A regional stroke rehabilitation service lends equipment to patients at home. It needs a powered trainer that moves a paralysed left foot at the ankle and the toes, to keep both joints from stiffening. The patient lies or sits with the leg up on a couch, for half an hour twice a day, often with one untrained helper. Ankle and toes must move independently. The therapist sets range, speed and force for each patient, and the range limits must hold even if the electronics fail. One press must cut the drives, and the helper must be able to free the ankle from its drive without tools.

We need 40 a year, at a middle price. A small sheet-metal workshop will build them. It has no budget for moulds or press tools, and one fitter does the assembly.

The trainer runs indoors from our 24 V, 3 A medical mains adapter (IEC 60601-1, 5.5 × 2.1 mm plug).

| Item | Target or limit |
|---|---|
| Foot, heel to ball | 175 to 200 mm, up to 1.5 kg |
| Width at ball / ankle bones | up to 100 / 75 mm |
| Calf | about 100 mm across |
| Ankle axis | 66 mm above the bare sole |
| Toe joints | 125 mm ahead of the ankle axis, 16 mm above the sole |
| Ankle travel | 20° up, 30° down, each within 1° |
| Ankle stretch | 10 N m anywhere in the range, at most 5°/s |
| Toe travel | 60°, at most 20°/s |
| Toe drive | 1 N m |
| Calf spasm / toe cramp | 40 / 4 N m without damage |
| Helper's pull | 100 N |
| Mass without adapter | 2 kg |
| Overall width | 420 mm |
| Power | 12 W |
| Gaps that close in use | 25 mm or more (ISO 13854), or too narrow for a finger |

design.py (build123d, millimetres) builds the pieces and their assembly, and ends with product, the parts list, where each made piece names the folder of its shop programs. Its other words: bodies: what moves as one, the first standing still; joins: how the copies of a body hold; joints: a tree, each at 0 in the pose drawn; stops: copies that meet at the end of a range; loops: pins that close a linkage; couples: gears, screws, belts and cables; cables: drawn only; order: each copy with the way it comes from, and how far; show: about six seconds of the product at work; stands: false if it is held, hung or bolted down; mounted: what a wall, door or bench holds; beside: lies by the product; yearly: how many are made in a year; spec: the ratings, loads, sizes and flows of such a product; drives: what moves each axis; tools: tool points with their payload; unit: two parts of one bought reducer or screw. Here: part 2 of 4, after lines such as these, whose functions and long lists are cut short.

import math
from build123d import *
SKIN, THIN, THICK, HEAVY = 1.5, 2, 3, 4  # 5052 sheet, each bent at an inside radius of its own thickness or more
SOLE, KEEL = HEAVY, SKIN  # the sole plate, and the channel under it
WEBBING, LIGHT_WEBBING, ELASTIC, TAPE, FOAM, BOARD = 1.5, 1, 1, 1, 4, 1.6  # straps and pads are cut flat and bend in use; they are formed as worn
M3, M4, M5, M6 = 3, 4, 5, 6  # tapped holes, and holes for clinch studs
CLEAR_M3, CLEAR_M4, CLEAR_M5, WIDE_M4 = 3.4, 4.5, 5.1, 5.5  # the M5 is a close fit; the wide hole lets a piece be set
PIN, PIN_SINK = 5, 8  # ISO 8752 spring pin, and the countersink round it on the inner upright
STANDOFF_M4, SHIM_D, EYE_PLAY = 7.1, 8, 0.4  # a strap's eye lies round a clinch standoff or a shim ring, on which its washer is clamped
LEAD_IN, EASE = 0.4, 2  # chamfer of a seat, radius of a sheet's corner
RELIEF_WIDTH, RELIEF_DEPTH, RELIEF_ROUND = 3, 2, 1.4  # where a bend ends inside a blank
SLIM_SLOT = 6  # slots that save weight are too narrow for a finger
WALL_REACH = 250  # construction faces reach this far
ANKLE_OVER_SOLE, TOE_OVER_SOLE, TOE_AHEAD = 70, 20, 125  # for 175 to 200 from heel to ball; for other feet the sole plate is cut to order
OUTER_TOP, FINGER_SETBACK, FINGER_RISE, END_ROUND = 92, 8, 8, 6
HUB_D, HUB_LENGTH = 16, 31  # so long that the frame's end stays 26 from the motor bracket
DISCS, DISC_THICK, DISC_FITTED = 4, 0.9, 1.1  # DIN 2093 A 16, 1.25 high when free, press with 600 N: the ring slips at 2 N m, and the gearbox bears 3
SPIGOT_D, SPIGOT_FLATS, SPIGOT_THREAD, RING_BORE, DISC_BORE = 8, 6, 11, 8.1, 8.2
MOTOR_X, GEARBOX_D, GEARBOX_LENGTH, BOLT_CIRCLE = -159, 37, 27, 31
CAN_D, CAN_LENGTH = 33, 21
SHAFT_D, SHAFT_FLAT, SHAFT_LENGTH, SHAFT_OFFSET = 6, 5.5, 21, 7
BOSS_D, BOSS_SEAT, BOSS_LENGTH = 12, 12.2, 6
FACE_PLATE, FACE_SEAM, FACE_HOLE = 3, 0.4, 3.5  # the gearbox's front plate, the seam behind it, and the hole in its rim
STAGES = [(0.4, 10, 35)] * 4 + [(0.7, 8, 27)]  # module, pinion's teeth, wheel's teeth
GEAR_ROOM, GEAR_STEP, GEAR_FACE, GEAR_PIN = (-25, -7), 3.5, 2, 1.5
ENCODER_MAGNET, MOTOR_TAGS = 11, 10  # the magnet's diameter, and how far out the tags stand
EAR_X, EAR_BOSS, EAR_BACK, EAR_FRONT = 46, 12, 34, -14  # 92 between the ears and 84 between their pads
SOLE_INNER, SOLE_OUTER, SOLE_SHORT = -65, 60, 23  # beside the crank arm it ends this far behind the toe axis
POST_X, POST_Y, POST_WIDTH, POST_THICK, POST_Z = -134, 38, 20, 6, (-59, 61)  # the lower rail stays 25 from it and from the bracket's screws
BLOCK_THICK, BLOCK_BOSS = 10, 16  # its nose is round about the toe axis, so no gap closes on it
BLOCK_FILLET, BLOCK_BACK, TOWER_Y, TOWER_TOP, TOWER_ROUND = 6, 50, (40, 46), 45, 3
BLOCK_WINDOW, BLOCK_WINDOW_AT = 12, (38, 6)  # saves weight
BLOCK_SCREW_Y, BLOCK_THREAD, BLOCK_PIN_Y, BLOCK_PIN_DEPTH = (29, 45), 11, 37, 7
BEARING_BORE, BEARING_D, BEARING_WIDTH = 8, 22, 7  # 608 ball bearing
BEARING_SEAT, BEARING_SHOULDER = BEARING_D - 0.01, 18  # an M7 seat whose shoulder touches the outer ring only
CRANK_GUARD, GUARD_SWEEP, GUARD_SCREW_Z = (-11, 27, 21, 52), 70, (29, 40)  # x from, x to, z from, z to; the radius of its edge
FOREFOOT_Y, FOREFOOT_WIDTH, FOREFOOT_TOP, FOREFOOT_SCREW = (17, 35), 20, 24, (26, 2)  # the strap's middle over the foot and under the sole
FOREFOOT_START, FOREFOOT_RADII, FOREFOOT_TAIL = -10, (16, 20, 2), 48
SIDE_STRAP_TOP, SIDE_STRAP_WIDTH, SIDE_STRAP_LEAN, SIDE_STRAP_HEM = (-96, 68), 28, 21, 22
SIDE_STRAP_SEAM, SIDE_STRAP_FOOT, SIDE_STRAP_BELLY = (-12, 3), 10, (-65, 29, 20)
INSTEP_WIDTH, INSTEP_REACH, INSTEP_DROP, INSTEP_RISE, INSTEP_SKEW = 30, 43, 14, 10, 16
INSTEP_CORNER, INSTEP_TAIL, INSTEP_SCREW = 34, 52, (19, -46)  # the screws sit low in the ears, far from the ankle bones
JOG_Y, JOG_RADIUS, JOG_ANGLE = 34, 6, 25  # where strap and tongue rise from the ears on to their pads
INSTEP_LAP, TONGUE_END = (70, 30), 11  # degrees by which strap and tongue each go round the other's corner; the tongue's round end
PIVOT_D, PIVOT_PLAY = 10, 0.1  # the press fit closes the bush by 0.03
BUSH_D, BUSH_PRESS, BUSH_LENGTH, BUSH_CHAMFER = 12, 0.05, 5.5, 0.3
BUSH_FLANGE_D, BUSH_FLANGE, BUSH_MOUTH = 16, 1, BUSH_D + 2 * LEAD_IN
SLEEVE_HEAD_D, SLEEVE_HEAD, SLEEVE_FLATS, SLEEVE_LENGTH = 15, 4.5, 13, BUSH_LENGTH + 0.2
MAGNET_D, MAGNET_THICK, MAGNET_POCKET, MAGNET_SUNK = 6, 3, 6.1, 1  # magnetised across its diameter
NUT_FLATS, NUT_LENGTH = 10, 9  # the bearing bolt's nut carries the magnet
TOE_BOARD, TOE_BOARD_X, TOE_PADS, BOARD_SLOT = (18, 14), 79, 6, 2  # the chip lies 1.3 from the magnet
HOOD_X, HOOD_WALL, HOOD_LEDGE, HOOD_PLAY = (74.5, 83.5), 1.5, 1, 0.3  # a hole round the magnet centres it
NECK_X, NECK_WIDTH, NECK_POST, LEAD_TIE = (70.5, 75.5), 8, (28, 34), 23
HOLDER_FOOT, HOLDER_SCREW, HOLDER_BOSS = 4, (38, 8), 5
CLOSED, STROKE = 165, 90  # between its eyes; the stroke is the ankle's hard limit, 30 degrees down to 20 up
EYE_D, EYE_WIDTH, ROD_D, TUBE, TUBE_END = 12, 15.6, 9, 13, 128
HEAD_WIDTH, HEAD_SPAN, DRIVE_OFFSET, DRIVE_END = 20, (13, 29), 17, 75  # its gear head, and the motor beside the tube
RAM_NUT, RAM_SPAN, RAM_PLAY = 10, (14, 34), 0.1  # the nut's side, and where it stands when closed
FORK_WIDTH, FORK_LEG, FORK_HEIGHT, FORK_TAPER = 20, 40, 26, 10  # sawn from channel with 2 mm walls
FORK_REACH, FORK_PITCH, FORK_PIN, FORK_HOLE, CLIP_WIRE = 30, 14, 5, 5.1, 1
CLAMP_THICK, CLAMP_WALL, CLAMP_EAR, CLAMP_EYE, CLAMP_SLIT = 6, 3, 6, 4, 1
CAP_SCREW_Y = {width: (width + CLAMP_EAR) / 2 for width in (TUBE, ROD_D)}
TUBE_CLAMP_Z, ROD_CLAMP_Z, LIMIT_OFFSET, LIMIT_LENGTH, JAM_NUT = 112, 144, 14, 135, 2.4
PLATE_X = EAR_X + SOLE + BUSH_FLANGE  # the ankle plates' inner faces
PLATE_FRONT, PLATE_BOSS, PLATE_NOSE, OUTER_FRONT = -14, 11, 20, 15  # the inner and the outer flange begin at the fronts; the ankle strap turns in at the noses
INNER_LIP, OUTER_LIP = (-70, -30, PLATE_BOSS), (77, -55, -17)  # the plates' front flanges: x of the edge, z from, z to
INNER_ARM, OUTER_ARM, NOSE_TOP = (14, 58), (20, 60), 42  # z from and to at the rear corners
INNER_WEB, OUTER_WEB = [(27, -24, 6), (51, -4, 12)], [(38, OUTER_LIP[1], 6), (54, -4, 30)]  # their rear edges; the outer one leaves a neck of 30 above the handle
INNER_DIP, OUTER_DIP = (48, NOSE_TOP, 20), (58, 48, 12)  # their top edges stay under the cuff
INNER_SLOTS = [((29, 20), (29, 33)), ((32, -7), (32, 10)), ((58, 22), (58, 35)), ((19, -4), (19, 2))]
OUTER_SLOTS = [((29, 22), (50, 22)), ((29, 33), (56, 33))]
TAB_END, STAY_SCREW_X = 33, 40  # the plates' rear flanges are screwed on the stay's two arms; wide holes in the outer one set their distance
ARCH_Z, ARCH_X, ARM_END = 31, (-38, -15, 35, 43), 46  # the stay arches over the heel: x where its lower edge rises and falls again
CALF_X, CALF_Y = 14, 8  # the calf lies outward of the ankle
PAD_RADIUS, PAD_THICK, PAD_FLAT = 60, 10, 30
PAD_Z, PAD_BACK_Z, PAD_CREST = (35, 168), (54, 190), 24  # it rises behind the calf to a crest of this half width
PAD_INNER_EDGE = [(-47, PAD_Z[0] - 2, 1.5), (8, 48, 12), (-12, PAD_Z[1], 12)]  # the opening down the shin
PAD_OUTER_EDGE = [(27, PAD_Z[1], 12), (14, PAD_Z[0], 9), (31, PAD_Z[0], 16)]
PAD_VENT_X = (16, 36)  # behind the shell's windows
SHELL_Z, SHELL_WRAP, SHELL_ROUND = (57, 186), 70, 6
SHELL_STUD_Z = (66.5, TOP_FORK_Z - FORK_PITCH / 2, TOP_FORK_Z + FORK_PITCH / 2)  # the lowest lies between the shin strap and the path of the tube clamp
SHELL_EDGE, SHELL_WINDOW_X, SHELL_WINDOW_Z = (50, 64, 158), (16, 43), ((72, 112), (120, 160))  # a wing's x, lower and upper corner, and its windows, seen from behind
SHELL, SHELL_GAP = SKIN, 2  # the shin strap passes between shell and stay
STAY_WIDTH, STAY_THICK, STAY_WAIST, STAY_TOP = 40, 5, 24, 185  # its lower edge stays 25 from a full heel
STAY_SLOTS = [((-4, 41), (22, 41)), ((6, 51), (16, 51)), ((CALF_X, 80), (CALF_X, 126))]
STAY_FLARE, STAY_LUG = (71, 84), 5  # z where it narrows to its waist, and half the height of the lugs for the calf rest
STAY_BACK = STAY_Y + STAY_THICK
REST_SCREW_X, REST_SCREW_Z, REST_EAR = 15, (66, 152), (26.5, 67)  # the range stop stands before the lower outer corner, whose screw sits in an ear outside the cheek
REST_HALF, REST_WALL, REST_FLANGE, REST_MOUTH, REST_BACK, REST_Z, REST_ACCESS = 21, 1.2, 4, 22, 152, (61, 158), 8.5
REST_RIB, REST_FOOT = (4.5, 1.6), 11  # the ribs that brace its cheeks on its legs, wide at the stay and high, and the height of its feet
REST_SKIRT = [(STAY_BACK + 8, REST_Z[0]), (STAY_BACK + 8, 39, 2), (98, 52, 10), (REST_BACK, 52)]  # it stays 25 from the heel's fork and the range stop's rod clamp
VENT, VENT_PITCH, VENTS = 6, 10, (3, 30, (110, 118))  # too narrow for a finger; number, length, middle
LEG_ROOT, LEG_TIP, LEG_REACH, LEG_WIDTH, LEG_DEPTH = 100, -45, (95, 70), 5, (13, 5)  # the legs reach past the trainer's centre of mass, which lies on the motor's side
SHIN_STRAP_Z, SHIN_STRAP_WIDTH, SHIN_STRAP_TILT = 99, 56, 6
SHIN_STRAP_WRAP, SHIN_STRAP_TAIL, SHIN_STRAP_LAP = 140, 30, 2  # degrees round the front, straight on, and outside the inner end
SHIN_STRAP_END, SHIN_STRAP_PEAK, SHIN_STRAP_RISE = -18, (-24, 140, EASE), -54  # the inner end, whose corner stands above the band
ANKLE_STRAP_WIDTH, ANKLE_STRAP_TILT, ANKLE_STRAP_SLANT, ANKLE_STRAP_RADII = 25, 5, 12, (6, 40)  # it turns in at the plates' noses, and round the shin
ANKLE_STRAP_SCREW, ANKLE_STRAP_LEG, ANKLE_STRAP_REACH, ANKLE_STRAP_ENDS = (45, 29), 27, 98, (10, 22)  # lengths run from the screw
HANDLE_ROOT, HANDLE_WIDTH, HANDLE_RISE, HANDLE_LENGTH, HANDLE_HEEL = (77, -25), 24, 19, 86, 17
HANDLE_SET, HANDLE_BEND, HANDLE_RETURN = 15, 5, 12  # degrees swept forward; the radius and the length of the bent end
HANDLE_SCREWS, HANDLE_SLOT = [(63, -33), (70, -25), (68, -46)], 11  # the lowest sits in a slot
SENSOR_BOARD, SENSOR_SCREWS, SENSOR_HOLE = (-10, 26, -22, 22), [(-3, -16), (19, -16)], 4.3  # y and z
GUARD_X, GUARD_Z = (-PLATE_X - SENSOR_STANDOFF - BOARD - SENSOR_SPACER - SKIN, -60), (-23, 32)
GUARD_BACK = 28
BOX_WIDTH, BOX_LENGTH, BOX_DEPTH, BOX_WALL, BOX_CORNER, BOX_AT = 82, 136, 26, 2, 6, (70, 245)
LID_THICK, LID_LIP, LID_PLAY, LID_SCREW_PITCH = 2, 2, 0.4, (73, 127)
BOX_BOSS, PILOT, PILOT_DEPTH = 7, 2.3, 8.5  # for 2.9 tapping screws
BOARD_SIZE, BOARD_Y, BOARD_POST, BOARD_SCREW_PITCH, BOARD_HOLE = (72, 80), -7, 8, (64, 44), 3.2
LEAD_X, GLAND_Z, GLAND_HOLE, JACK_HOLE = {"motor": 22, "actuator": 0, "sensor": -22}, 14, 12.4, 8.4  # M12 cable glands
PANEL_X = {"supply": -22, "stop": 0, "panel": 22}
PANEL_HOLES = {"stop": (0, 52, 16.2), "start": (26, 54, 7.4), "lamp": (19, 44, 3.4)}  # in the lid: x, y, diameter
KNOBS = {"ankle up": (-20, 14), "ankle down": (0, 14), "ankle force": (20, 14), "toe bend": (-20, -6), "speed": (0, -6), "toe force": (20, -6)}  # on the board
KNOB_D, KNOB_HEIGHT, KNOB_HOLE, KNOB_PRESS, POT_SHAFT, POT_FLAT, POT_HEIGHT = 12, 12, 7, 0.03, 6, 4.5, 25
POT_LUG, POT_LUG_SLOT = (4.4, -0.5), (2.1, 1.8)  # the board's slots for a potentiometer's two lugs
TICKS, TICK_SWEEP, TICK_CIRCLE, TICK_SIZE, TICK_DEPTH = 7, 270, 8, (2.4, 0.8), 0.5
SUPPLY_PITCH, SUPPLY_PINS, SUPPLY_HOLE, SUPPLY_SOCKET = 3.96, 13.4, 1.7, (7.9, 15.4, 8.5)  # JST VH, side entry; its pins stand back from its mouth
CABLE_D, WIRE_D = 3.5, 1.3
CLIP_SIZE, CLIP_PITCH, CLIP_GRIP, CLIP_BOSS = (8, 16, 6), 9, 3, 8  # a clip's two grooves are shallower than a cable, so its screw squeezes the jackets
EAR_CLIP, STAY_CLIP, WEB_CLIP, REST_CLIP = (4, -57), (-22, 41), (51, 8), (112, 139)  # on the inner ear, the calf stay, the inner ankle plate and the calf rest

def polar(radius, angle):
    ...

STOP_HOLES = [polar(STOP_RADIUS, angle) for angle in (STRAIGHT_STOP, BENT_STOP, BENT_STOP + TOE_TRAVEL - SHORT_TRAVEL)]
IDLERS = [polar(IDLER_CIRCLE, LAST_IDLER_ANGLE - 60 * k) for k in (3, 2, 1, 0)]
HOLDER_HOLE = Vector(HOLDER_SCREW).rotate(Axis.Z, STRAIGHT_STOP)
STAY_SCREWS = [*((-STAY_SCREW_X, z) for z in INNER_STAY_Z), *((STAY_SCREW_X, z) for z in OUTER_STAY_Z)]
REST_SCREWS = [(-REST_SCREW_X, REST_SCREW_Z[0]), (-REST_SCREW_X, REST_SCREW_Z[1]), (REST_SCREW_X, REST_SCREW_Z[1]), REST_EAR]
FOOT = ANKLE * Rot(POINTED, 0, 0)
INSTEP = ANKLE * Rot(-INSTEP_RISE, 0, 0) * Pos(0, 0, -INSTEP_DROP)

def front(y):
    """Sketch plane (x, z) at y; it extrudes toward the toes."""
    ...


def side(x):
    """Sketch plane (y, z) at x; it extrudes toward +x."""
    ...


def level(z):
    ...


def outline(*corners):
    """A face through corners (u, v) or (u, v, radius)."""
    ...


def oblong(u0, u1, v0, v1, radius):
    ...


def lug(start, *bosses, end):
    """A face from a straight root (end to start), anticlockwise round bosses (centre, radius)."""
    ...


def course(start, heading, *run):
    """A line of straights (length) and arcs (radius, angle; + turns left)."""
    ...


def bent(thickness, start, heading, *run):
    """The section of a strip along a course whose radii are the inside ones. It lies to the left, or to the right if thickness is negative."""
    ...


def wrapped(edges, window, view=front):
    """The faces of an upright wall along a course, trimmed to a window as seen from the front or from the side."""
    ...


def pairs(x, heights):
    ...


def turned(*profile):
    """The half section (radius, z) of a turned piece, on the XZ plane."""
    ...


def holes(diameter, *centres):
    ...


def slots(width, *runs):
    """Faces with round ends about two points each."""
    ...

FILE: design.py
def make_bearing_block():
    """Holds the 608 bearing, the toe sensor and the toes' stops, with a spare hole for the short range; the origin is the middle of the seat's mouth."""
    base, (near, far), middle = -TOE_OVER_SOLE, TOWER_Y, -BLOCK_THICK / 2
    with BuildPart() as block:
        with BuildSketch(Plane.YZ):
            add(lug((SOLE_SHORT, BLOCK_BOSS), ((0, 0), BLOCK_BOSS), end=(SOLE_SHORT, base)))
            add(outline((SOLE_SHORT, base), (BLOCK_BACK, base), (BLOCK_BACK, 0, BLOCK_FILLET), (far, BLOCK_BOSS, 20), (far, TOWER_TOP, EASE), (near, TOWER_TOP, EASE), (near, BLOCK_BOSS, BLOCK_FILLET), (SOLE_SHORT, BLOCK_BOSS)))
            add(holes(M4, FOREFOOT_SCREW, HOLDER_HOLE, *STOP_HOLES) + holes(BLOCK_WINDOW, BLOCK_WINDOW_AT), mode=Mode.SUBTRACT)
        extrude(amount=-BLOCK_THICK)
        with Locations(Plane.YZ):
            CounterBoreHole(BEARING_SHOULDER / 2, BEARING_SEAT / 2, BEARING_WIDTH)
        chamfer(block.faces().sort_by(Axis.X)[-1].edges().filter_by(GeomType.CIRCLE).filter_by(lambda edge: abs(edge.radius - BEARING_SEAT / 2) < 0.01), LEAD_IN)
        with Locations(Plane((middle, 0, base), (1, 0, 0), (0, 0, -1))):
            with Locations([(0, -y) for y in BLOCK_SCREW_Y]):
                Hole(M4 / 2, BLOCK_THREAD)
            with Locations((0, -BLOCK_PIN_Y)):
                Hole(PIN / 2, BLOCK_PIN_DEPTH)
        with Locations(front(far)), Locations([(middle, z) for z in GUARD_SCREW_Z]):
            Hole(M4 / 2, far - near)
    return block.part


def make_sensor_holder():
    """Reaches from the bearing block over the crank arm, and holds the toe sensor's board before the magnet; the origin is on the toe axis."""
    (length, width), (floor, roof), (under, over), (near, far), half = TOE_BOARD, HOOD_X, NECK_X, NECK_POST, NECK_WIDTH / 2
    with BuildPart() as holder:
        with BuildSketch(side(floor)):
            add(oblong(-length / 2 - HOOD_WALL, length / 2 + HOOD_LEDGE, -width / 2 - HOOD_WALL, width / 2 + HOOD_WALL, 1))
        extrude(amount=roof - floor)
        with BuildSketch():
            add(outline((under, NUT_FLATS - THICK), (over, NUT_FLATS - THICK), (over, far, THICK), (SOLE_OUTER, far), (SOLE_OUTER, near), (under, near, EASE)))
        extrude(amount=half, both=True)
        with BuildSketch(side(SOLE_OUTER)):
            add(lug((far, -half), (HOLDER_SCREW, HOLDER_BOSS), end=(near, half)))
            add(holes(CLEAR_M4, HOLDER_SCREW), mode=Mode.SUBTRACT)
        extrude(amount=HOLDER_FOOT)
        with BuildSketch(front(-length / 2)):
            add(oblong(over, roof - HOOD_WALL, HOOD_LEDGE - width / 2, width / 2 - HOOD_LEDGE, 0.5))
            with Locations((TOE_BOARD_X + BOARD_SLOT / 2, 0)):
                Rectangle(BOARD_SLOT, width + HOOD_PLAY)
        extrude(amount=-length - HOOD_LEDGE, mode=Mode.SUBTRACT)
        with Locations(side(over)):
            Hole(MAGNET_D / 2 + HOOD_PLAY, over - floor)
    return holder.part


def make_crank_guard():
    """A fence between the foot and the crank arm's swinging web, against bedding and hems; x from the bearing block's middle."""
    x0, x1, z0, z1 = CRANK_GUARD
    with BuildPart() as guard:
        with BuildSketch(Plane.XZ):
            with BuildLine():
                Polyline((0, z1), (x0, z1), (x0, z0), (x1, z0))
                RadiusArc((x1, z0), (0, z1), -GUARD_SWEEP)
            make_face()
            fillet(vertices(), TOWER_ROUND)
            add(holes(CLEAR_M4, *[(0, z) for z in GUARD_SCREW_Z]), mode=Mode.SUBTRACT)
        extrude(amount=SKIN)
    return guard.part


def make_forefoot_strap():
    """Screwed to the bearing block, it crosses the forefoot and closes on hook tape under the sole plate; z runs toward the toes."""
    outer, inner, under = SOLE_OUTER - BLOCK_THICK - LIGHT_WEBBING, SOLE_INNER - 1, -TOE_OVER_SOLE - SOLE - TAPE
    (small, large, tight), half = FOREFOOT_RADII, FOREFOOT_WIDTH / 2
    middle = [(FOREFOOT_TOP + 1, -FOREFOOT_Y[0]), (FOREFOOT_TOP, -FOREFOOT_Y[0]), (under, -FOREFOOT_Y[1]), (under - 1, -FOREFOOT_Y[1])]
    band = outline(*[(y, z - half) for y, z in middle], *[(y, z + half) for y, z in reversed(middle)])
    with BuildPart() as strap:
        thicken(wrapped(course((outer, FOREFOOT_START), 90, FOREFOOT_TOP - small - FOREFOOT_START, (small, 90), outer - inner - small - large, (large, 90),
                               FOREFOOT_TOP - large - under - tight, (tight, 90), FOREFOOT_TAIL), band, side), -LIGHT_WEBBING)
        with Locations(side(outer)), Locations((FOREFOOT_SCREW[1], -FOREFOOT_SCREW[0])):
            Hole((SHIM_D + EYE_PLAY) / 2, LIGHT_WEBBING)
    return strap.part


def make_side_strap():
    """Sewn to the forefoot strap, it draws the foot toward the strap plate; y = 0 lies on the hook tape."""
    top, across = Vector(SIDE_STRAP_TOP), polar(SIDE_STRAP_WIDTH / 2, SIDE_STRAP_LEAN)
    left, right, fold, (low, high) = top - across, top + across, SOLE_INNER - 1 - 3 * LIGHT_WEBBING, SIDE_STRAP_SEAM
    with BuildPart() as strap:
        with BuildSketch(Plane.XZ):
            add(outline((left.X, left.Y), (fold - SIDE_STRAP_FOOT, low, EASE), (fold, low), (fold, high), (fold - LIGHT_WEBBING, high + RELIEF_DEPTH), SIDE_STRAP_BELLY, (right.X, right.Y)))
        extrude(amount=LIGHT_WEBBING)
        with BuildSketch(level(low)):
            add(bent(-LIGHT_WEBBING, (fold, 0), 0, (LIGHT_WEBBING, -90), FOREFOOT_WIDTH - 2 * LIGHT_WEBBING))
        extrude(amount=high - low)
        with BuildSketch(Plane((left.X, 0, left.Y), (0, 1, 0), (across.X, 0, across.Y))):
            add(bent(LIGHT_WEBBING, (0, 0), 90, (LIGHT_WEBBING, 180), SIDE_STRAP_HEM))
        extrude(amount=SIDE_STRAP_WIDTH)
    return strap.part


def instep_band():
    """The instep strap's slant across the ankle, as seen from the front."""
    reach, half = EAR_X + 1, INSTEP_WIDTH / 2
    drop = reach * math.tan(math.radians(INSTEP_SKEW))
    return outline((-reach, drop - half), (reach, -drop - half), (reach, half - drop), (-reach, half + drop))


def instep_eye():
    """Where the screw in an ear passes the strap: y and z."""
    return tuple((INSTEP.inverse() * FOOT * Pos(0, *INSTEP_SCREW)).position)[1:]


def instep_leg(start, way):
    """The run along an ear from y = start, up on to its pad and on to the front corner; way is 1 for a rise to the left."""
    slant = polar(1, JOG_ANGLE)
    rise = (FOAM - 2 * JOG_RADIUS * (1 - slant.X)) / slant.Y
    return start - JOG_Y, (JOG_RADIUS, way * JOG_ANGLE), rise, (JOG_RADIUS, -way * JOG_ANGLE), JOG_Y - 2 * JOG_RADIUS * slant.Y - rise * slant.X + INSTEP_REACH - INSTEP_CORNER


def make_instep_strap():
    """Crosses the ankle aslant from a screw in the outer ear, and closes on the tongue's hooks."""
    across = 2 * (EAR_X - FOAM - INSTEP_CORNER) - WEBBING
    with BuildPart() as strap:
        thicken(wrapped(course((EAR_X - WEBBING, INSTEP_TAIL), -90, *instep_leg(INSTEP_TAIL, -1), (INSTEP_CORNER, -90), across, (INSTEP_CORNER, -INSTEP_LAP[0])), instep_band()), WEBBING)
        with Locations(side(EAR_X)), Locations(instep_eye()):
            Hole((STANDOFF_M4 + EYE_PLAY) / 2, WEBBING)
    return strap.part


def make_instep_tongue():
    """Hook-faced, from a screw in the inner ear; it lies under the instep strap."""
    pad, root, half = EAR_X - FOAM, INSTEP_CORNER - INSTEP_REACH, INSTEP_WIDTH / 2
    middle, end = pad * math.tan(math.radians(INSTEP_SKEW)), INSTEP_TAIL + TONGUE_END
    leg = wrapped(course((-EAR_X, end), -90, *instep_leg(end, 1)), lug((root, middle - half), (instep_eye(), TONGUE_END), end=(root, middle + half)), side)
    with BuildPart() as tongue:
        thicken(leg + wrapped(course((-pad, root), -90, (INSTEP_CORNER, 90), 2 * (pad - INSTEP_CORNER) - WEBBING, (INSTEP_CORNER, INSTEP_LAP[1])), instep_band()), WEBBING)
        with Locations(side(WEBBING - EAR_X)), Locations(instep_eye()):
            Hole((STANDOFF_M4 + EYE_PLAY) / 2, WEBBING)
    return tongue.part


# ---- Pivots, forks, range stop and clips
def make_pivot_sleeve():
    """Screws on a stud until z = 0 seats; the head's pocket takes the sensor's magnet."""
    journal, head, top = (PIVOT_D - PIVOT_PLAY) / 2, SLEEVE_HEAD_D / 2, SLEEVE_LENGTH + SLEEVE_HEAD
    with BuildPart() as sleeve:
        revolve(turned((0, 0), (journal - LEAD_IN, 0), (journal, LEAD_IN), (journal, SLEEVE_LENGTH), (head, SLEEVE_LENGTH), (head, top - LEAD_IN), (head - LEAD_IN, top), (0, top)), Axis.Z)
        with Locations((0, 0, top)):
            CounterBoreHole(M5 / 2, MAGNET_POCKET / 2, MAGNET_SUNK)
        Box(2 * SLEEVE_HEAD_D, SLEEVE_FLATS, 3 * top, mode=Mode.INTERSECT)
    return sleeve.part


def make_pivot_bush():
    """Its flange is the thrust washer between the two plates."""
    bore, seat, flange, end = PIVOT_D / 2, (BUSH_D + BUSH_PRESS) / 2, BUSH_FLANGE_D / 2, BUSH_LENGTH - BUSH_CHAMFER
    with BuildPart() as bush:
        revolve(turned((bore, 0), (flange, 0), (flange, BUSH_FLANGE), (seat, BUSH_FLANGE), (seat, end), (seat - BUSH_CHAMFER, BUSH_LENGTH), (bore + BUSH_CHAMFER, BUSH_LENGTH), (bore, end)), Axis.Z)
    return bush.part


def make_fork():
    """A slice of channel with tapered legs that holds an eye of the actuator; y = 0 lies on the heel stop or on the calf stay."""
    half, tip = FORK_HEIGHT / 2, FORK_HEIGHT / 2 - FORK_LEG * math.tan(math.radians(FORK_TAPER))
    with BuildPart() as fork:
        with BuildSketch(Plane.YZ):
            add(outline((0, -half), (FORK_LEG, -tip), (FORK_LEG, tip), (0, half)))
            add(holes(FORK_HOLE, (FORK_REACH, 0)), mode=Mode.SUBTRACT)
        extrude(amount=FORK_WIDTH / 2, both=True)
        with Locations((0, THIN)):
            Box(FORK_WIDTH - 2 * THIN, FORK_LEG, FORK_HEIGHT, align=(Align.CENTER, Align.MIN, Align.CENTER), mode=Mode.SUBTRACT)
        with Locations(Plane.XZ), GridLocations(0, FORK_PITCH, 1, 2):
            Hole(CLEAR_M4 / 2, THIN)
    return fork.part


def clamp_half(width, bore, eye=0):
    """Half of a split clamp on the actuator. The half with the stop rod's eye is tapped for two screws, which draw the cap up to it."""
    back, ear, slit = -width / 2 - CLAMP_WALL, width / 2 + CLAMP_EAR, -CLAMP_SLIT / 2
    with BuildPart() as clamp:
        with BuildSketch():
            add(outline((back, -ear, 1), (slit, -ear), (slit, ear), (back, ear, 1)))
            if eye:
                add(lug((back, CLAMP_EYE), ((-LIMIT_OFFSET, 0), CLAMP_EYE), end=(back, -CLAMP_EYE)))
                add(holes(eye, (-LIMIT_OFFSET, 0)), mode=Mode.SUBTRACT)
            add(bore, mode=Mode.SUBTRACT)
        extrude(amount=CLAMP_THICK)
        with Locations(Plane.YZ), Locations(pairs(CAP_SCREW_Y[width], [CLAMP_THICK / 2])):
            Hole((M3 if eye else CLEAR_M3) / 2, -back)
    return clamp.part


def make_tube_clamp(eye=CLEAR_M3):
    half = TUBE / 2
    return clamp_half(TUBE, oblong(-half, half, -half, half, 1), eye)


def make_tube_cap():
    return make_tube_clamp(eye=0)


def make_rod_clamp(eye=M3):
    return clamp_half(ROD_D, holes(ROD_D, (0, 0)), eye)


def make_rod_cap():
    return make_rod_clamp(eye=0)


def make_cable_clip():
    """One screw presses two cables, which pass along x, on the plate under it."""
    with BuildPart() as clip:
        Box(*CLIP_SIZE, align=(Align.CENTER, Align.CENTER, Align.MIN))
        fillet(clip.edges().filter_by(Axis.X).group_by(Axis.Z)[-1], THICK)
        with BuildSketch(Plane.YZ), GridLocations(CLIP_PITCH, 0, 2, 1):
            SlotOverall(2 * CLIP_GRIP, CABLE_D, rotation=90)
        extrude(amount=CLIP_SIZE[0], both=True, mode=Mode.SUBTRACT)
        Hole(CLEAR_M3 / 2)
    return clip.part


# ---- Shin frame
def make_inner_ankle_plate():
    """Carries the inner pivot, the angle sensor and the ankle strap's screw; the origin is on the ankle axis, in the middle of the leg.
    The actuator pushes nearer the outer plate, so this one is thinner, and the two give alike."""
    (low, high), (edge, lip_low, lip_high), back = INNER_ARM, INNER_LIP, STAY_BACK - THICK
    with BuildPart() as plate:
        with BuildSketch(side(-PLATE_X)):
            add(outline((PLATE_FRONT, lip_low), *INNER_WEB, (back, low), (back, high), INNER_DIP, (PLATE_NOSE, NOSE_TOP, END_ROUND), (PLATE_NOSE, lip_high, 4), (PLATE_FRONT, lip_high)))
            add(holes(STANDOFF_M4, *SENSOR_SCREWS, ANKLE_STRAP_SCREW) + holes(M3, WEB_CLIP) + slots(SLIM_SLOT, *INNER_SLOTS), mode=Mode.SUBTRACT)
        extrude(amount=-THICK)
        with Locations(side(-PLATE_X)):
            CounterSinkHole(BUSH_D / 2, BUSH_MOUTH / 2, THICK, 90)
        with BuildSketch(level(lip_low)):
            add(bent(-THICK, (-PLATE_X, PLATE_FRONT), -90, (THICK, -90), -edge - PLATE_X - 2 * THICK))
        extrude(amount=lip_high - lip_low)
        fillet(plate.edges().filter_by(Axis.Y).group_by(Axis.X)[0], EASE)
        with BuildSketch(level(low)):
            add(bent(THICK, (-PLATE_X, back), 90, (THICK, -90)))
        extrude(amount=high - low)
        with BuildSketch(front(STAY_BACK)):
            add(outline((THICK - PLATE_X, low), (ARCH_X[0], low, EASE), (-TAB_END, low + HEAVY, EASE), (-TAB_END, high, END_ROUND), (THICK - PLATE_X, high)))
            add(holes(CLEAR_M4, *STAY_SCREWS[:2]), mode=Mode.SUBTRACT)
        extrude(amount=-THICK)
    return plate.part


def make_outer_ankle_plate():
    """Carries the outer pivot, the handle and the ankle strap's hook tape."""
    (low, high), (edge, lip_low, lip_high), back, boss, relief = OUTER_ARM, OUTER_LIP, STAY_BACK - HEAVY, PLATE_BOSS, OUTER_FRONT + HEAVY
    with BuildPart() as plate:
        with BuildSketch(side(PLATE_X)):
            add(outline((OUTER_FRONT, lip_low), *OUTER_WEB, (back, low), (back, high), OUTER_DIP, (PLATE_NOSE, NOSE_TOP, END_ROUND), (PLATE_NOSE, boss, 4), (-boss, boss, boss - 1), (-boss, -boss, boss - 1),
                        (relief, -boss, 2.9), (relief, lip_high, 2.9), (OUTER_FRONT, lip_high)))
            add(slots(SLIM_SLOT, *OUTER_SLOTS), mode=Mode.SUBTRACT)
        extrude(amount=HEAVY)
        with Locations(-side(PLATE_X)):
            CounterSinkHole(BUSH_D / 2, BUSH_MOUTH / 2, HEAVY, 90)
        with BuildSketch(level(lip_low)):
            add(bent(HEAVY, (PLATE_X, OUTER_FRONT), -90, (HEAVY, 90), edge - PLATE_X - 2 * HEAVY))
        extrude(amount=lip_high - lip_low)
        fillet(plate.edges().filter_by(Axis.Y).group_by(Axis.X)[-1], EASE)
        with BuildSketch(level(low)):
            add(bent(-HEAVY, (PLATE_X, back), 90, (HEAVY, 90)))
        extrude(amount=high - low)
        with BuildSketch(front(STAY_BACK)):
            add(outline((PLATE_X - HEAVY, low), (ARCH_X[3], low, EASE), (TAB_END, ARCH_Z, EASE), (TAB_END, high, END_ROUND), (PLATE_X - HEAVY, high)))
            add(holes(WIDE_M4, *STAY_SCREWS[2:]), mode=Mode.SUBTRACT)
        extrude(amount=-HEAVY)
        with Locations(front(OUTER_FRONT - HEAVY)), Locations(HANDLE_SCREWS):
            Hole(CLEAR_M4 / 2, HEAVY)
    return plate.part


def make_handle():
    """A helper steadies the trainer by it while the foot goes in; y = 0 lies on the outer ankle plate's flange."""
    root, along, across = Vector(HANDLE_ROOT), polar(1, HANDLE_RISE), polar(HANDLE_WIDTH / 2, HANDLE_RISE + 90)
    upper, lower, heel = root + across, root - across, root + across - along * HANDLE_HEEL
    edge, low = OUTER_LIP[:2]
    with BuildPart() as handle:
        with BuildSketch(Plane.XZ):
            add(outline((upper.X, upper.Y), (heel.X, heel.Y, EASE), (heel.X + EASE, low, EASE), (edge, low, EASE), (edge, (lower - along * 2 * EASE).Y, RELIEF_ROUND), (lower.X, lower.Y)))
            add(holes(CLEAR_M4, *HANDLE_SCREWS[:2]), mode=Mode.SUBTRACT)
            with Locations(HANDLE_SCREWS[2]):
                SlotOverall(HANDLE_SLOT, CLEAR_M4, mode=Mode.SUBTRACT)
        extrude(amount=HEAVY)
        with BuildSketch(Plane((lower.X, 0, lower.Y), (along.X, 0, along.Y), (across.X, 0, across.Y))):
            add(bent(-HEAVY, (0, 0), 0, (HEAVY, -HANDLE_SET), HANDLE_LENGTH, (HANDLE_BEND, 90), HANDLE_RETURN))
        extrude(amount=HANDLE_WIDTH)
        tip = handle.faces().filter_by(lambda face: abs(face.area - HANDLE_WIDTH * HEAVY) < 0.1).sort_by(Axis.X)[-1]
        fillet(tip.edges().sort_by(SortBy.LENGTH)[:2], EASE)
    return handle.part


def make_sensor_guard():
    (outer, inner), (low, high) = GUARD_X, GUARD_Z
    face = PLATE_FRONT - SKIN
    with BuildPart() as guard:
        with BuildSketch(level(low)):
            add(bent(-SKIN, (inner, face), 180, inner - outer - 2 * SKIN, (SKIN, -90), GUARD_BACK - face - 2 * SKIN))
        extrude(amount=high - low)
        fillet(guard.edges().filter_by(Axis.Y).group_by(Axis.X)[-1], EASE)
        fillet(guard.edges().filter_by(Axis.X).group_by(Axis.Y)[-1], END_ROUND)
        with Locations(side(outer)), Locations(SENSOR_SCREWS):
            Hole(CLEAR_M4 / 2, SKIN)
    return guard.part


def make_calf_stay():
    """Arches over the heel from one ankle plate to the other, and carries the cuff and the actuator; the origin is behind the ankle's middle."""
    (inner_low, inner_high), outer_low, (rise, crown, fall, foot) = INNER_ARM, OUTER_ARM[0], ARCH_X
    half, waist, lugs, ear, (shoulder, neck) = STAY_WIDTH / 2, STAY_WAIST / 2, REST_SCREW_Z[1], REST_EAR[1] + STAY_LUG, STAY_FLARE
    upright = [(waist, neck, 40), (waist, lugs - 3 * STAY_LUG, END_ROUND), (half, lugs - STAY_LUG, EASE), (half, lugs + STAY_LUG, EASE),
               (waist, lugs + 3 * STAY_LUG, END_ROUND), (waist, STAY_TOP, END_ROUND)]
    with BuildPart() as stay:
        with BuildSketch(Plane.XZ):
            add(outline((-ARM_END, inner_high, EASE), (-ARM_END, inner_low, EASE), (rise, inner_low, EASE), (crown, ARCH_Z, 20), (fall, ARCH_Z, 8), (foot, outer_low, EASE), (ARM_END, outer_low, 1),
                        (ARM_END, ear, STAY_LUG), (CALF_X + half, ear, EASE), *[(CALF_X + x, *rest) for x, *rest in upright], *[(CALF_X - x, *rest) for x, *rest in reversed(upright)],
                        (CALF_X - half, shoulder, 8), (CALF_X - half, inner_high, END_ROUND)))
            add(holes(M4, *STAY_SCREWS, *[(CALF_X + x, z) for x, z in REST_SCREWS]) + holes(CLEAR_M4, *[(CALF_X, z) for z in SHELL_STUD_Z]) + holes(M3, STAY_CLIP), mode=Mode.SUBTRACT)
            add(slots(SLIM_SLOT, *STAY_SLOTS), mode=Mode.SUBTRACT)
        extrude(amount=-STAY_THICK)
    return stay.part

def make_calf_rest():
    """Hoods the actuator. On a couch the leg lies on its back and its two legs, which keep the moving heel clear."""
    half, (low, high), skirt, (deep, shallow), (wide, tall) = REST_HALF, REST_Z, REST_SKIRT[-1][1], LEG_DEPTH, REST_RIB
    root, share, inside = half + REST_WALL - LEG_WIDTH / 2, (LEG_ROOT - skirt) / (LEG_ROOT - LEG_TIP), REST_BACK - REST_WALL
    knee, ear = root + (LEG_REACH[0] - root) * (LEG_ROOT - low) / (LEG_ROOT - LEG_TIP), ARM_END - CALF_X  # the ribs' edges run into the inner and the outer leg
    with BuildPart() as rest:
        with BuildSketch(Plane.YZ):
            add(outline((STAY_BACK, high, EASE), (STAY_BACK, low), *REST_SKIRT, (REST_BACK, high, 1)))
        extrude(amount=half + REST_WALL, both=True)
        with BuildSketch(level(low)):
            add(outline((-half - wide, STAY_BACK, EASE), (ear, STAY_BACK), (ear, REST_BACK), (-knee, REST_BACK), (-knee, REST_BACK - deep)))
        extrude(amount=tall)
        with BuildSketch(front(STAY_BACK)):
            add(outline((half, low), (ear, low), (ear, low + REST_FOOT, STAY_LUG), (half, low + REST_FOOT)))
        extrude(amount=-REST_FLANGE)
        with BuildSketch():
            add(outline((-half, STAY_BACK + REST_FLANGE), (half, STAY_BACK + REST_FLANGE), (half, inside, EASE), (-half, inside, EASE)))
            with Locations((0, STAY_BACK)):
                Rectangle(REST_MOUTH, 2 * REST_FLANGE)
        extrude(amount=high, mode=Mode.SUBTRACT)
        with BuildSketch(front(STAY_BACK)):  # three feet point inward; the fourth corner passes the stop rod, and has its ear
            rib = half + REST_WALL - wide
            add(outline((-rib, low + REST_FOOT, EASE), (0, low + REST_FOOT), (0, low), (rib, low), (rib, high - REST_FOOT, EASE), (-rib, high - REST_FOOT, EASE)))
        extrude(amount=-REST_FLANGE, mode=Mode.SUBTRACT)
        with BuildSketch(front(REST_BACK)):
            for way, reach in zip((-1, 1), LEG_REACH):
                SlotArc(Edge.make_line((way * root, LEG_ROOT), (way * reach, LEG_TIP)), LEG_WIDTH)
                with Locations((0, skirt)):  # the beam between them
                    Rectangle(root + (reach - root) * share, REST_FLANGE, align=(Align.MIN if way > 0 else Align.MAX, Align.MIN))
            (x, z), swell = REST_EAR, REST_ACCESS / 2 + LEG_WIDTH  # the outer leg swells round the driver's way to the ear
            add(outline((ear, low), (x + swell, low), (x + swell, z + swell, REST_ACCESS), (x, z + swell)))
        extrude(amount=deep)
        with BuildSketch(Plane.YZ):  # they taper to their tips
            add(outline((REST_BACK - deep, skirt), (REST_BACK - deep, LEG_TIP - LEG_WIDTH), (REST_BACK - shallow, LEG_TIP - LEG_WIDTH)))
        extrude(amount=WALL_REACH, both=True, mode=Mode.SUBTRACT)
        with Locations(side(-half - REST_WALL)), Locations(REST_CLIP):
            Cylinder(BOX_BOSS / 2, CLIP_BOSS, align=(Align.CENTER, Align.CENTER, Align.MIN))
            Hole(PILOT / 2, CLIP_BOSS)
        count, length, middle = VENTS
        with BuildSketch(Plane.YZ), Locations(middle), GridLocations(0, VENT_PITCH, 1, count):
            SlotOverall(length, VENT)
        extrude(amount=half + REST_WALL, both=True, mode=Mode.SUBTRACT)
        with Locations(-front(REST_BACK)), Locations([(x, -z) for x, z in REST_SCREWS]):
            CounterBoreHole(CLEAR_M4 / 2, REST_ACCESS / 2, deep)
    return rest.part


def make_calf_shell():
    """The cuff's pieces have their origin on the calf's middle line, level with the ankle axis."""
    half, corner, (low, high), (edge, heel, shoulder) = PAD_FLAT / 2, PAD_RADIUS - PAD_FLAT / 2, SHELL_Z, SHELL_EDGE
    rim = [(half, low, SHELL_ROUND), (edge, heel, SHELL_ROUND), (edge, shoulder, SHELL_ROUND), (PAD_CREST, high, SHELL_ROUND)]
    blank = outline(*rim, *[(-x, *rest) for x, *rest in reversed(rim)])
    windows = [oblong(*sorted(way * x for x in SHELL_WINDOW_X), *z, SHELL_ROUND) for way in (-1, 1) for z in SHELL_WINDOW_Z]
    with BuildPart() as shell:
        thicken(wrapped(course(Vector(-half, half) + polar(corner, 90 + SHELL_WRAP), SHELL_WRAP, (corner, -SHELL_WRAP), PAD_FLAT, (corner, -SHELL_WRAP)), blank - windows), SHELL)
        with Locations(front(PAD_RADIUS)), Locations([(0, z) for z in SHELL_STUD_Z]):
            Hole(M4 / 2, SHELL)
    return shell.part


def make_shin_pad():
    """Foam wrapped round the calf, open down the shin."""
    inside, (low, crest), high, half = PAD_RADIUS - PAD_THICK, PAD_BACK_Z, PAD_Z[1], PAD_FLAT / 2
    rim = [(PAD_RADIUS, low), (PAD_RADIUS, high), (inside, high), (PAD_CREST, crest, 12)]
    back = outline(*rim, *[(-x, *rest) for x, *rest in reversed(rim)])
    vents = [oblong(*sorted(way * x for x in PAD_VENT_X), *z, SHELL_ROUND) for way in (-1, 1) for z in SHELL_WINDOW_Z]
    inner_wing = outline((-PAD_RADIUS, low), (-inside, low), *PAD_INNER_EDGE, (-PAD_RADIUS, high))
    outer_wing = outline((PAD_RADIUS, low), (PAD_RADIUS, high), *PAD_OUTER_EDGE, (inside, low))
    with BuildPart() as pad:
        thicken(wrapped(course((-inside, 0), 90, half, (inside - half, -90), PAD_FLAT, (inside - half, -90), half), back - vents), PAD_THICK)
        for wing in (inner_wing, outer_wing):
            thicken(wrapped(course((inside, 0), -90, (inside, -180)), wing), PAD_THICK)
    return pad.part


def shin_strap_edge(x, way):
    return x, SHIN_STRAP_Z + way * SHIN_STRAP_WIDTH / 2 + x * math.tan(math.radians(SHIN_STRAP_TILT))


def make_shin_strap():
    """Hook-and-loop band that goes round the cuff and closes on its own inner end.
    The warning to take the trainer off before getting up is printed on its outside."""
    half, inside, reach = PAD_FLAT / 2, PAD_RADIUS + SHELL, 2 * PAD_RADIUS
    band = outline(shin_strap_edge(-reach, -1), shin_strap_edge(reach, -1), shin_strap_edge(reach, 1), shin_strap_edge(-reach, 1))
    end = outline(shin_strap_edge(-reach, -1), shin_strap_edge(SHIN_STRAP_END, -1), SHIN_STRAP_PEAK, shin_strap_edge(SHIN_STRAP_RISE, 1), shin_strap_edge(-reach, 1))
    with BuildPart() as strap:
        thicken(wrapped(course((-inside, SHELL), 90, half - SHELL, (inside - half, -90), PAD_FLAT + SHIN_STRAP_LAP, (inside - half, -90), half - SHELL,
                               (inside + SHIN_STRAP_LAP, -SHIN_STRAP_WRAP), SHIN_STRAP_TAIL), band), WEBBING)
        thicken(wrapped(course((-inside, SHELL), -90, (inside, 90)), end), -WEBBING)
    return strap.part


def make_ankle_strap():
    """From a screw in the inner ankle plate, round the shin, to hook tape on the outer one, which lies open to the hand."""
    inner, outer, (start, end) = -PLATE_X - THICK, PLATE_X + HEAVY + TAPE, ANKLE_STRAP_ENDS
    (nose, shin), slant, turn = ANKLE_STRAP_RADII, polar(1, ANKLE_STRAP_SLANT), 90 - ANKLE_STRAP_SLANT
    flank = (ANKLE_STRAP_REACH - ANKLE_STRAP_LEG - nose * slant.Y - shin * (1 - slant.Y)) / slant.X
    across = outer - inner - 2 * (nose * (1 - slant.X) + flank * slant.Y + shin * slant.X)
    with BuildPart() as strap:
        with BuildSketch():
            add(bent(-WEBBING, (inner, start), -90, start + ANKLE_STRAP_LEG, (nose, ANKLE_STRAP_SLANT), flank, (shin, turn), across, (shin, turn), flank, (nose, ANKLE_STRAP_SLANT), ANKLE_STRAP_LEG + end))
        extrude(amount=ANKLE_STRAP_WIDTH / 2, both=True)
        with Locations(side(inner)):
            Hole((STANDOFF_M4 + EYE_PLAY) / 2, WEBBING)
    return strap.part


# ---- Hand control
def make_control_box():
    with BuildPart() as box:
        with BuildSketch():
            RectangleRounded(BOX_WIDTH, BOX_LENGTH, BOX_CORNER)
        extrude(amount=BOX_DEPTH)
        with BuildSketch(level(BOX_WALL)):
            RectangleRounded(BOX_WIDTH - 2 * BOX_WALL, BOX_LENGTH - 2 * BOX_WALL, BOX_CORNER - BOX_WALL)
            with GridLocations(*LID_SCREW_PITCH, 2, 2):
                RectangleRounded(BOX_BOSS, BOX_BOSS, BOX_CORNER / 2, mode=Mode.SUBTRACT)
        extrude(amount=BOX_DEPTH, mode=Mode.SUBTRACT)
        with Locations((0, 0, BOX_DEPTH)), GridLocations(*LID_SCREW_PITCH, 2, 2):
            Hole(PILOT / 2, PILOT_DEPTH)
        with Locations((0, BOARD_Y, BOX_WALL + BOARD_POST)), GridLocations(*BOARD_SCREW_PITCH, 2, 2):
            Cylinder(BOX_BOSS / 2, BOARD_POST, align=(Align.CENTER, Align.CENTER, Align.MAX))
            Hole(PILOT / 2, PILOT_DEPTH)
        with BuildSketch(front(BOX_LENGTH / 2)):
            add(holes(JACK_HOLE, (PANEL_X["supply"], GLAND_Z)))
        with BuildSketch(front(BOX_WALL - BOX_LENGTH / 2)):
            add(holes(GLAND_HOLE, *[(x, GLAND_Z) for x in LEAD_X.values()]))
        extrude(amount=BOX_WALL, mode=Mode.SUBTRACT)
    return box.part


def make_box_lid():
    """Carries the stop, the start button, the lamp and a scale for each knob; its lips find the box's walls."""
    width, length = (size - 2 * (BOX_WALL + LID_PLAY) for size in (BOX_WIDTH, BOX_LENGTH))
    short = 2 * (BOX_BOSS + LID_LIP)
    with BuildPart() as lid:
        with BuildSketch():
            RectangleRounded(BOX_WIDTH, BOX_LENGTH, BOX_CORNER)
        extrude(amount=LID_THICK)
        chamfer(lid.edges().group_by(Axis.Z)[-1], 1)
        with BuildSketch():
            with GridLocations(width - LID_LIP, 0, 2, 1):
                Rectangle(LID_LIP, length - short)
            with GridLocations(0, length - LID_LIP, 1, 2):
                Rectangle(width - short, LID_LIP)
        extrude(amount=-LID_LIP, taper=10)
        with GridLocations(*LID_SCREW_PITCH, 2, 2):
            Hole(CLEAR_M3 / 2)
        for *centre, diameter in PANEL_HOLES.values():
            with Locations(tuple(centre)):
                Hole(diameter / 2)
        with Locations((0, BOARD_Y)), Locations(*KNOBS.values()):
            Hole(KNOB_HOLE / 2)
        with BuildSketch(level(LID_THICK)), Locations((0, BOARD_Y)), Locations(*KNOBS.values()):
            with PolarLocations(TICK_CIRCLE, TICKS, 90 - TICK_SWEEP / 2, TICK_SWEEP, endpoint=True):
                Rectangle(*TICK_SIZE)
        extrude(amount=-TICK_DEPTH, mode=Mode.SUBTRACT)
    return lid.part


def make_control_board():
    with BuildPart() as board:
        with BuildSketch():
            RectangleRounded(*BOARD_SIZE, EASE)
            with GridLocations(*BOARD_SCREW_PITCH, 2, 2):
                Circle(BOARD_HOLE / 2, mode=Mode.SUBTRACT)
            with Locations(*KNOBS.values()), Locations(*pairs(POT_LUG[0], POT_LUG[1:])):
                SlotOverall(*POT_LUG_SLOT, rotation=90, mode=Mode.SUBTRACT)
            with Locations((PANEL_X["supply"], BOARD_SIZE[1] / 2 - SUPPLY_PINS)), GridLocations(SUPPLY_PITCH, 0, 2, 1):
                Circle(SUPPLY_HOLE / 2, mode=Mode.SUBTRACT)
        extrude(amount=BOARD)
    return board.part


def make_sensor_board():
    """The angle chip sits at the origin."""
    with BuildPart() as board:
        with BuildSketch():
            add(oblong(*SENSOR_BOARD, EASE))
            add(holes(SENSOR_HOLE, *SENSOR_SCREWS), mode=Mode.SUBTRACT)
        extrude(amount=BOARD)
    return board.part


def make_toe_sensor_board():
    """The angle chip sits at the origin."""
    with BuildPart() as board:
        with BuildSketch():
            RectangleRounded(*TOE_BOARD, 1)
        extrude(amount=BOARD)
    return board.part


# ---- Bought parts
UPRIGHT_ON_Z = (Align.CENTER, Align.CENTER, Align.MIN)
HANGING = (Align.CENTER, Align.CENTER, Align.MAX)


def shank(diameter, length):
    return [(0, -length), (0.39 * diameter, -length), (diameter / 2, 0.12 * diameter - length)]


def button_screw(diameter, length):
    """ISO 7380."""
    head, height, key = 1.9 * diameter, 0.55 * diameter, {3: 2, 4: 2.5, 5: 3, 6: 4}[diameter]
    with BuildPart() as screw:
        with BuildSketch(Plane.XZ):
            with BuildLine():
                Polyline((0.42 * diameter, height), (0, height), *shank(diameter, length), (diameter / 2, 0), (head / 2, 0), (head / 2, 0.15 * height))
                RadiusArc((head / 2, 0.15 * height), (0.42 * diameter, height), -1.1 * diameter)
            make_face()
        revolve(axis=Axis.Z)
        with BuildSketch(level(height)):
            RegularPolygon(key / 2, 6, major_radius=False)
        extrude(amount=-0.6 * height, mode=Mode.SUBTRACT)
    return screw.part


def countersunk_screw(diameter, length):
    """ISO 10642."""
    with BuildPart() as screw:
        revolve(turned(*shank(diameter, length), (diameter / 2, -0.62 * diameter), (1.12 * diameter, 0), (0, 0)), Axis.Z)
        with BuildSketch():
            RegularPolygon({3: 2, 4: 2.5}[diameter] / 2, 6, major_radius=False)
        extrude(amount=-0.4 * diameter, mode=Mode.SUBTRACT)
    return screw.part


def tapping_screw(length):
    with BuildPart() as screw:
        revolve(turned((0, -length), (0.3, -length), (1.45, 2.3 - length), (1.45, 0), (2.75, 0), (2.75, 2.4, 1.2), (0, 2.4)), Axis.Z)
        with BuildSketch(level(2.4)):
            Rectangle(2.8, 0.6)
            Rectangle(0.6, 2.8)
        extrude(amount=-1.4, mode=Mode.SUBTRACT)
    return screw.part


def set_screw(diameter, length):
    """ISO 4026."""
    with BuildPart() as screw:
        revolve(turned(*shank(diameter, length), (diameter / 2, 0), (0, 0)), Axis.Z)
        with BuildSketch():
            RegularPolygon(diameter / 4, 6, major_radius=False)
        extrude(amount=-2.3, mode=Mode.SUBTRACT)
    return screw.part


def stud(diameter, length):
    """Clinch stud."""
    ribs = diameter / 2 + 0.03
    with BuildPart() as part:
        revolve(turned((0, 0), (ribs, 0), (ribs, 2), (diameter / 2, 2), (diameter / 2, length - 0.12 * diameter), (0.38 * diameter, length), (0, length)), Axis.Z)
    return part.part


def nut(diameter, flats, height, collar=0):
    with BuildPart() as part:
        with BuildSketch():
            RegularPolygon(flats / 2, 6, major_radius=False)
        extrude(amount=height)
        if collar:
            with Locations((0, 0, height)):
                Cone(0.47 * flats, 0.4 * flats, collar, align=UPRIGHT_ON_Z)
        Hole(diameter / 2)
    return part.part


def ring(bore, outside, height):
    with BuildPart() as part:
        Cylinder(outside / 2, height, align=UPRIGHT_ON_Z)
        Hole(bore / 2)
    return part.part


def make_disc_spring():
    """DIN 2093, as fitted; its inner rim bears on z = 0."""
    bore, rim, land, cone = DISC_BORE / 2, HUB_D / 2, 0.6, DISC_FITTED - DISC_THICK
    with BuildPart() as disc:
        revolve(turned((bore, 0), (bore + land, 0), (rim, cone), (rim, DISC_FITTED), (rim - land, DISC_FITTED), (bore, DISC_THICK)), Axis.Z)
    return disc.part


def threaded_rod(diameter, length):
    with BuildPart() as rod:
        revolve(turned(*shank(diameter, length), (diameter / 2, 0), (0, 0)), Axis.Z)
    return rod.part


def spring_pin(length):
    """ISO 8752."""
    with BuildPart() as pin:
        Cylinder(PIN / 2, length, align=HANGING)
        chamfer(pin.edges().filter_by(GeomType.CIRCLE), 0.4)
        Hole(PIN / 2 - 1)
    return pin.part


def patch(width, length):
    with BuildPart() as tape:
        Box(width, length, TAPE, align=UPRIGHT_ON_Z)
    return tape.part


def make_gearbox():
    """z = 0 is the mounting face; four pins between its plates carry the idlers."""
    floor, roof = GEAR_ROOM
    with BuildPart() as box:
        Cylinder(GEARBOX_D / 2, GEARBOX_LENGTH, align=HANGING)
        chamfer(box.edges().filter_by(GeomType.CIRCLE), 0.5)
        with BuildSketch(Plane.XZ), Locations((GEARBOX_D / 2, -FACE_PLATE)):
            Rectangle(2 * FACE_SEAM, FACE_SEAM)
        revolve(axis=Axis.Z, mode=Mode.SUBTRACT)
        with Locations(Plane((-GEARBOX_D / 2, 0, -FACE_PLATE), z_dir=(-1, 0, 0))):
            Hole(FACE_HOLE / 2, FACE_PLATE)
        with BuildSketch(level(floor)):
            Circle(GEARBOX_D / 2 - 1.5)
            add(holes(GEAR_PIN, *IDLERS), mode=Mode.SUBTRACT)
        extrude(amount=roof - floor, mode=Mode.SUBTRACT)
        with Locations((0, 0, floor)):
            Hole(3, GEARBOX_LENGTH + floor)
        with PolarLocations(BOLT_CIRCLE / 2, 6, 30):
            Hole(M3 / 2, 6)
        with Locations((-SHAFT_OFFSET, 0, BOSS_LENGTH)):
            Cylinder(BOSS_D / 2, BOSS_LENGTH, align=HANGING)
            Hole(SHAFT_D / 2, BOSS_LENGTH - roof)
    return box.part


def pitch_radius(stage, gear):
    """Gear 1 is the pinion, 2 the wheel."""
    return STAGES[stage][0] * STAGES[stage][gear] / 2 - 0.05


def idler(stage):
    """A wheel with the next stage's pinion."""
    bore, wheel, pinion, top = GEAR_PIN / 2 + 0.02, pitch_radius(stage, 2), pitch_radius(stage + 1, 1), 2 * GEAR_STEP - 0.1
    with BuildPart() as gear:
        revolve(turned((bore, 0), (wheel, 0), (wheel, GEAR_FACE), (pinion, GEAR_FACE), (pinion, top), (bore, top)), Axis.Z)
    return gear.part


def make_output_shaft():
    journal, wheel, under, over = SHAFT_D / 2 - 0.02, pitch_radius(4, 2), GEAR_ROOM[1] - GEAR_STEP, GEAR_ROOM[1] - 0.1
    with BuildPart() as shaft:
        revolve(turned((0, under), (wheel, under), (wheel, over), (journal, over), (journal, SHAFT_LENGTH - LEAD_IN), (journal - LEAD_IN, SHAFT_LENGTH), (0, SHAFT_LENGTH)), Axis.Z)
        with Locations((0, SHAFT_D / 2 - SHAFT_FLAT, BOSS_LENGTH + 1)):
            Box(SHAFT_D, 1, SHAFT_LENGTH, align=(Align.CENTER, Align.MAX, Align.MIN), mode=Mode.SUBTRACT)
    return shaft.part


def make_motor_can():
    """Drawn steel cup with its two magnets and the front bearing; z = 0 lies on the gearbox."""
    outer = CAN_D / 2
    with BuildPart() as can:
        revolve(turned((1.05, 0), (outer, 0, 1), (outer, -CAN_LENGTH), (outer - 1, -CAN_LENGTH), (outer - 1, -1), (3, -1), (3, -2), (1.05, -2)), Axis.Z)
        for start in (25, 205):
            revolve(Rot(0, 0, start) * turned((12, -16), (outer - 0.5, -16), (outer - 0.5, -2), (12, -2)), Axis.Z, 130)
    return can.part


def make_brush_plate():
    """Closes the can, with the rear bearing, two brushes and their solder tags; z = 0 is its outer face."""
    with BuildPart() as plate:
        revolve(turned((1.05, -2), (4, -2), (4, 0), (CAN_D / 2 - 1, 0), (CAN_D / 2 - 1, 1.5), (1.05, 1.5)), Axis.Z)
        with Locations((0, 0, 1.5)), GridLocations(0, 12.1, 1, 2):
            Box(3, 6, 3.5, align=UPRIGHT_ON_Z)
        with Locations((MOTOR_TAGS, 0)), GridLocations(0, CABLE_D + 0.7, 1, 2):
            Box(2.8, 0.5, 4, align=HANGING)
    return plate.part


def make_encoder():
    """Board on the brush plate, with two Hall sensors beside the rotor's magnet."""
    with BuildPart() as encoder:
        with BuildSketch():
            Circle(CAN_D / 2 - 1.5)
            Circle(4.2, mode=Mode.SUBTRACT)
            with Locations((MOTOR_TAGS + 2, 0)):
                Rectangle(8, CABLE_D + 1.4, mode=Mode.SUBTRACT)
        extrude(amount=-1)
        with Locations((0, 0, -1)), PolarLocations(ENCODER_MAGNET / 2 + 1.5, 2, 135, 180):
            Box(1.5, 4, 3.2, align=HANGING)
    return encoder.part


def make_motor_rotor():
    """Shaft with pinion, armature, commutator and the encoder's magnet."""
    pinion, magnet = pitch_radius(0, 1), ENCODER_MAGNET / 2
    with BuildPart() as rotor:
        revolve(turned((0, 5), (pinion, 5), (pinion, 2), (1, 2), (1, -2.2), (4, -2.2), (4, -3), (11.6, -3), (11.6, -15), (3, -15), (3, 1.7 - CAN_LENGTH), (1, 1.7 - CAN_LENGTH),
                       (1, -CAN_LENGTH - 2.3), (magnet, -CAN_LENGTH - 2.3), (magnet, -CAN_LENGTH - 4.3), (0, -CAN_LENGTH - 4.3)), Axis.Z)
    return rotor.part


def make_actuator():
    """Eye, gear head, motor and guide tube; z runs from the eye down the rod."""
    (start, end), bore, half = HEAD_SPAN, RAM_NUT + 2 * RAM_PLAY, HEAD_WIDTH / 2
    with BuildPart() as case:
        with BuildSketch(Plane.YZ):
            add(lug((-half, start), ((0, 0), EYE_D / 2), end=(half, start)))
            add(holes(FORK_HOLE, (0, 0)), mode=Mode.SUBTRACT)
        extrude(amount=EYE_WIDTH / 2, both=True)
        with BuildSketch(level(start)):
            add(outline((-half, -half, EASE), (half, -half, EASE), (half, DRIVE_OFFSET + half, half - 1), (-half, DRIVE_OFFSET + half, half - 1)))
        extrude(amount=end - start)
        with Locations((0, DRIVE_OFFSET, end)):
            Cylinder(half - 0.5, DRIVE_END - end, align=UPRIGHT_ON_Z)
        with BuildSketch(level(end)):
            RectangleRounded(TUBE, TUBE, 1.5)
        extrude(amount=TUBE_END - end)
        with Locations((0, 0, RAM_SPAN[0])):
            Box(bore, bore, RAM_SPAN[1] - RAM_SPAN[0] + STROKE, align=UPRIGHT_ON_Z, mode=Mode.SUBTRACT)
            Cylinder(ROD_D / 2 + RAM_PLAY, TUBE_END, align=UPRIGHT_ON_Z, mode=Mode.SUBTRACT)
    return case.part


def make_actuator_rod():
    """Nut, rod and eye, as they stand when closed."""
    with BuildPart() as rod:
        with Locations((0, 0, RAM_SPAN[0])):
            Box(RAM_NUT, RAM_NUT, RAM_SPAN[1] - RAM_SPAN[0], align=UPRIGHT_ON_Z)
            Cylinder(ROD_D / 2, CLOSED - RAM_SPAN[0], align=UPRIGHT_ON_Z)
        with Locations(Plane.YZ), Locations((0, CLOSED)):
            Cylinder(EYE_D / 2, EYE_WIDTH)
            Hole(FORK_HOLE / 2)
    return rod.part


def make_clevis_pin():
    """z = 0 is under its head; the groove takes a DIN 6799 clip."""
    shaft, groove = FORK_PIN / 2, -FORK_WIDTH - 0.2
    with BuildPart() as pin:
        revolve(turned((0, 1.5), (4, 1.5), (4, 0), (shaft, 0), (shaft, groove), (2, groove), (2, groove - 0.75), (shaft, groove - 0.75), (shaft, groove - 2), (shaft - LEAD_IN, groove - 2.4), (0, groove - 2.4)), Axis.Z)
    return pin.part


def make_clevis_clip():
    """DIN 6799, for a groove of 4."""
    with BuildPart() as clip:
        with BuildSketch():
            Circle(4.5)
            Circle(2, mode=Mode.SUBTRACT)
            Rectangle(4.5, 3.3, align=(Align.MIN, Align.CENTER), mode=Mode.SUBTRACT)
        extrude(amount=0.7)
    return clip.part


def make_release_pin():
    """Its clip and its ring pull out by hand, which frees the ankle from the actuator; z = 0 is under its head."""
    shaft, tip = FORK_PIN / 2, -FORK_WIDTH - 5
    with BuildPart() as pin:
        revolve(turned((0, 6), (3.5, 6), (3.5, 0), (shaft, 0), (shaft, tip + 1), (shaft - 1, tip), (0, tip)), Axis.Z)
        with Locations(Plane.YZ), Locations((0, -FORK_WIDTH - CLIP_WIRE)):
            Hole(0.6 * CLIP_WIRE)
        with Locations(Plane.YZ), Locations((0, 12)):
            Torus(9, 0.8)
    return pin.part


def make_release_clip():
    """R-clip; its straight leg lies along x."""
    hump = (FORK_PIN + CLIP_WIRE) / 2
    with BuildPart() as clip:
        with BuildLine():
            FilletPolyline((-7, 0), (14, 0), (14, 6), (8, 6), (4, 1.8), (1.3, hump), (-1.3, hump), (-3.4, 1.8), (-6, 3.5), radius=1.5)
        with BuildSketch(side(-7)):
            Circle(CLIP_WIRE / 2)
        sweep()
    return clip.part


def make_cable_tie():
    """Round the motor post and the motor's cable."""
    x0, x1 = -POST_WIDTH / 2 - CABLE_D - 0.3, POST_WIDTH / 2
    with BuildPart() as tie:
        with BuildSketch():
            add(oblong(x0 - 1, x1 + 1, -1, POST_THICK + 1, 1))
            add(oblong(x0 - 5, x0, -1, 4, 1))
            add(outline((x0, 0), (x1, 0), (x1, POST_THICK), (x0, POST_THICK)), mode=Mode.SUBTRACT)
        extrude(amount=1.8, both=True)
    return tie.part


def make_lead_tie():
    """Round the sensor holder's neck and the toe sensor's lead."""
    x0, x1, half = NECK_X[0], NECK_X[1] + CABLE_D, NECK_WIDTH / 2
    with BuildPart() as tie:
        with BuildSketch(Plane.XZ):
            add(oblong(x0 - 1, x1 + 1, -half - 1, half + 1, 1))
            add(oblong(x0, x0 + 4, -half - 4, -half, 1))
            add(outline((x0, -half), (x1, -half), (x1, half), (x0, half)), mode=Mode.SUBTRACT)
        extrude(amount=1.25, both=True)
    return tie.part


def make_gland():
    with BuildPart() as gland:
        revolve(turned((0, -8), (6, -8), (6, 5.5), (8.35, 5.5), (8.35, 22, 4), (0, 22)), Axis.Z)
        with BuildSketch():
            RegularPolygon(7.5, 6, major_radius=False)
        extrude(amount=3.5)
        Hole(2.5)
    return gland.part


def make_stop_button():
    """Latching mushroom head on a 16 mm thread, with two pairs of tags; z = 0 is the lid's face."""
    with BuildPart() as button:
        revolve(turned((0, -15), (7.2, -15), (7.2, -9), (8, -9), (8, 0), (10, 0), (10, 4), (7, 4), (7, 9), (14, 9), (14, 18, 7), (0, 18)), Axis.Z)
        with Locations((0, -3, -15)), GridLocations(3, 0, 4, 1):
            Box(0.5, 2.8, 4.5, align=HANGING)
    return button.part


def make_potentiometer():
    """Alps RK09K, upright; the origin is on the board, under its shaft, whose flat faces the pins."""
    with BuildPart() as pot:
        Box(9.8, 11, 6.8, align=UPRIGHT_ON_Z)
        Cylinder(POT_SHAFT / 2, POT_HEIGHT, align=UPRIGHT_ON_Z)
        with Locations((0, POT_SHAFT / 2 - POT_FLAT, POT_HEIGHT)):
            Box(POT_SHAFT, POT_SHAFT, 8, align=(Align.CENTER, Align.MAX, Align.MAX), mode=Mode.SUBTRACT)
    return pot.part
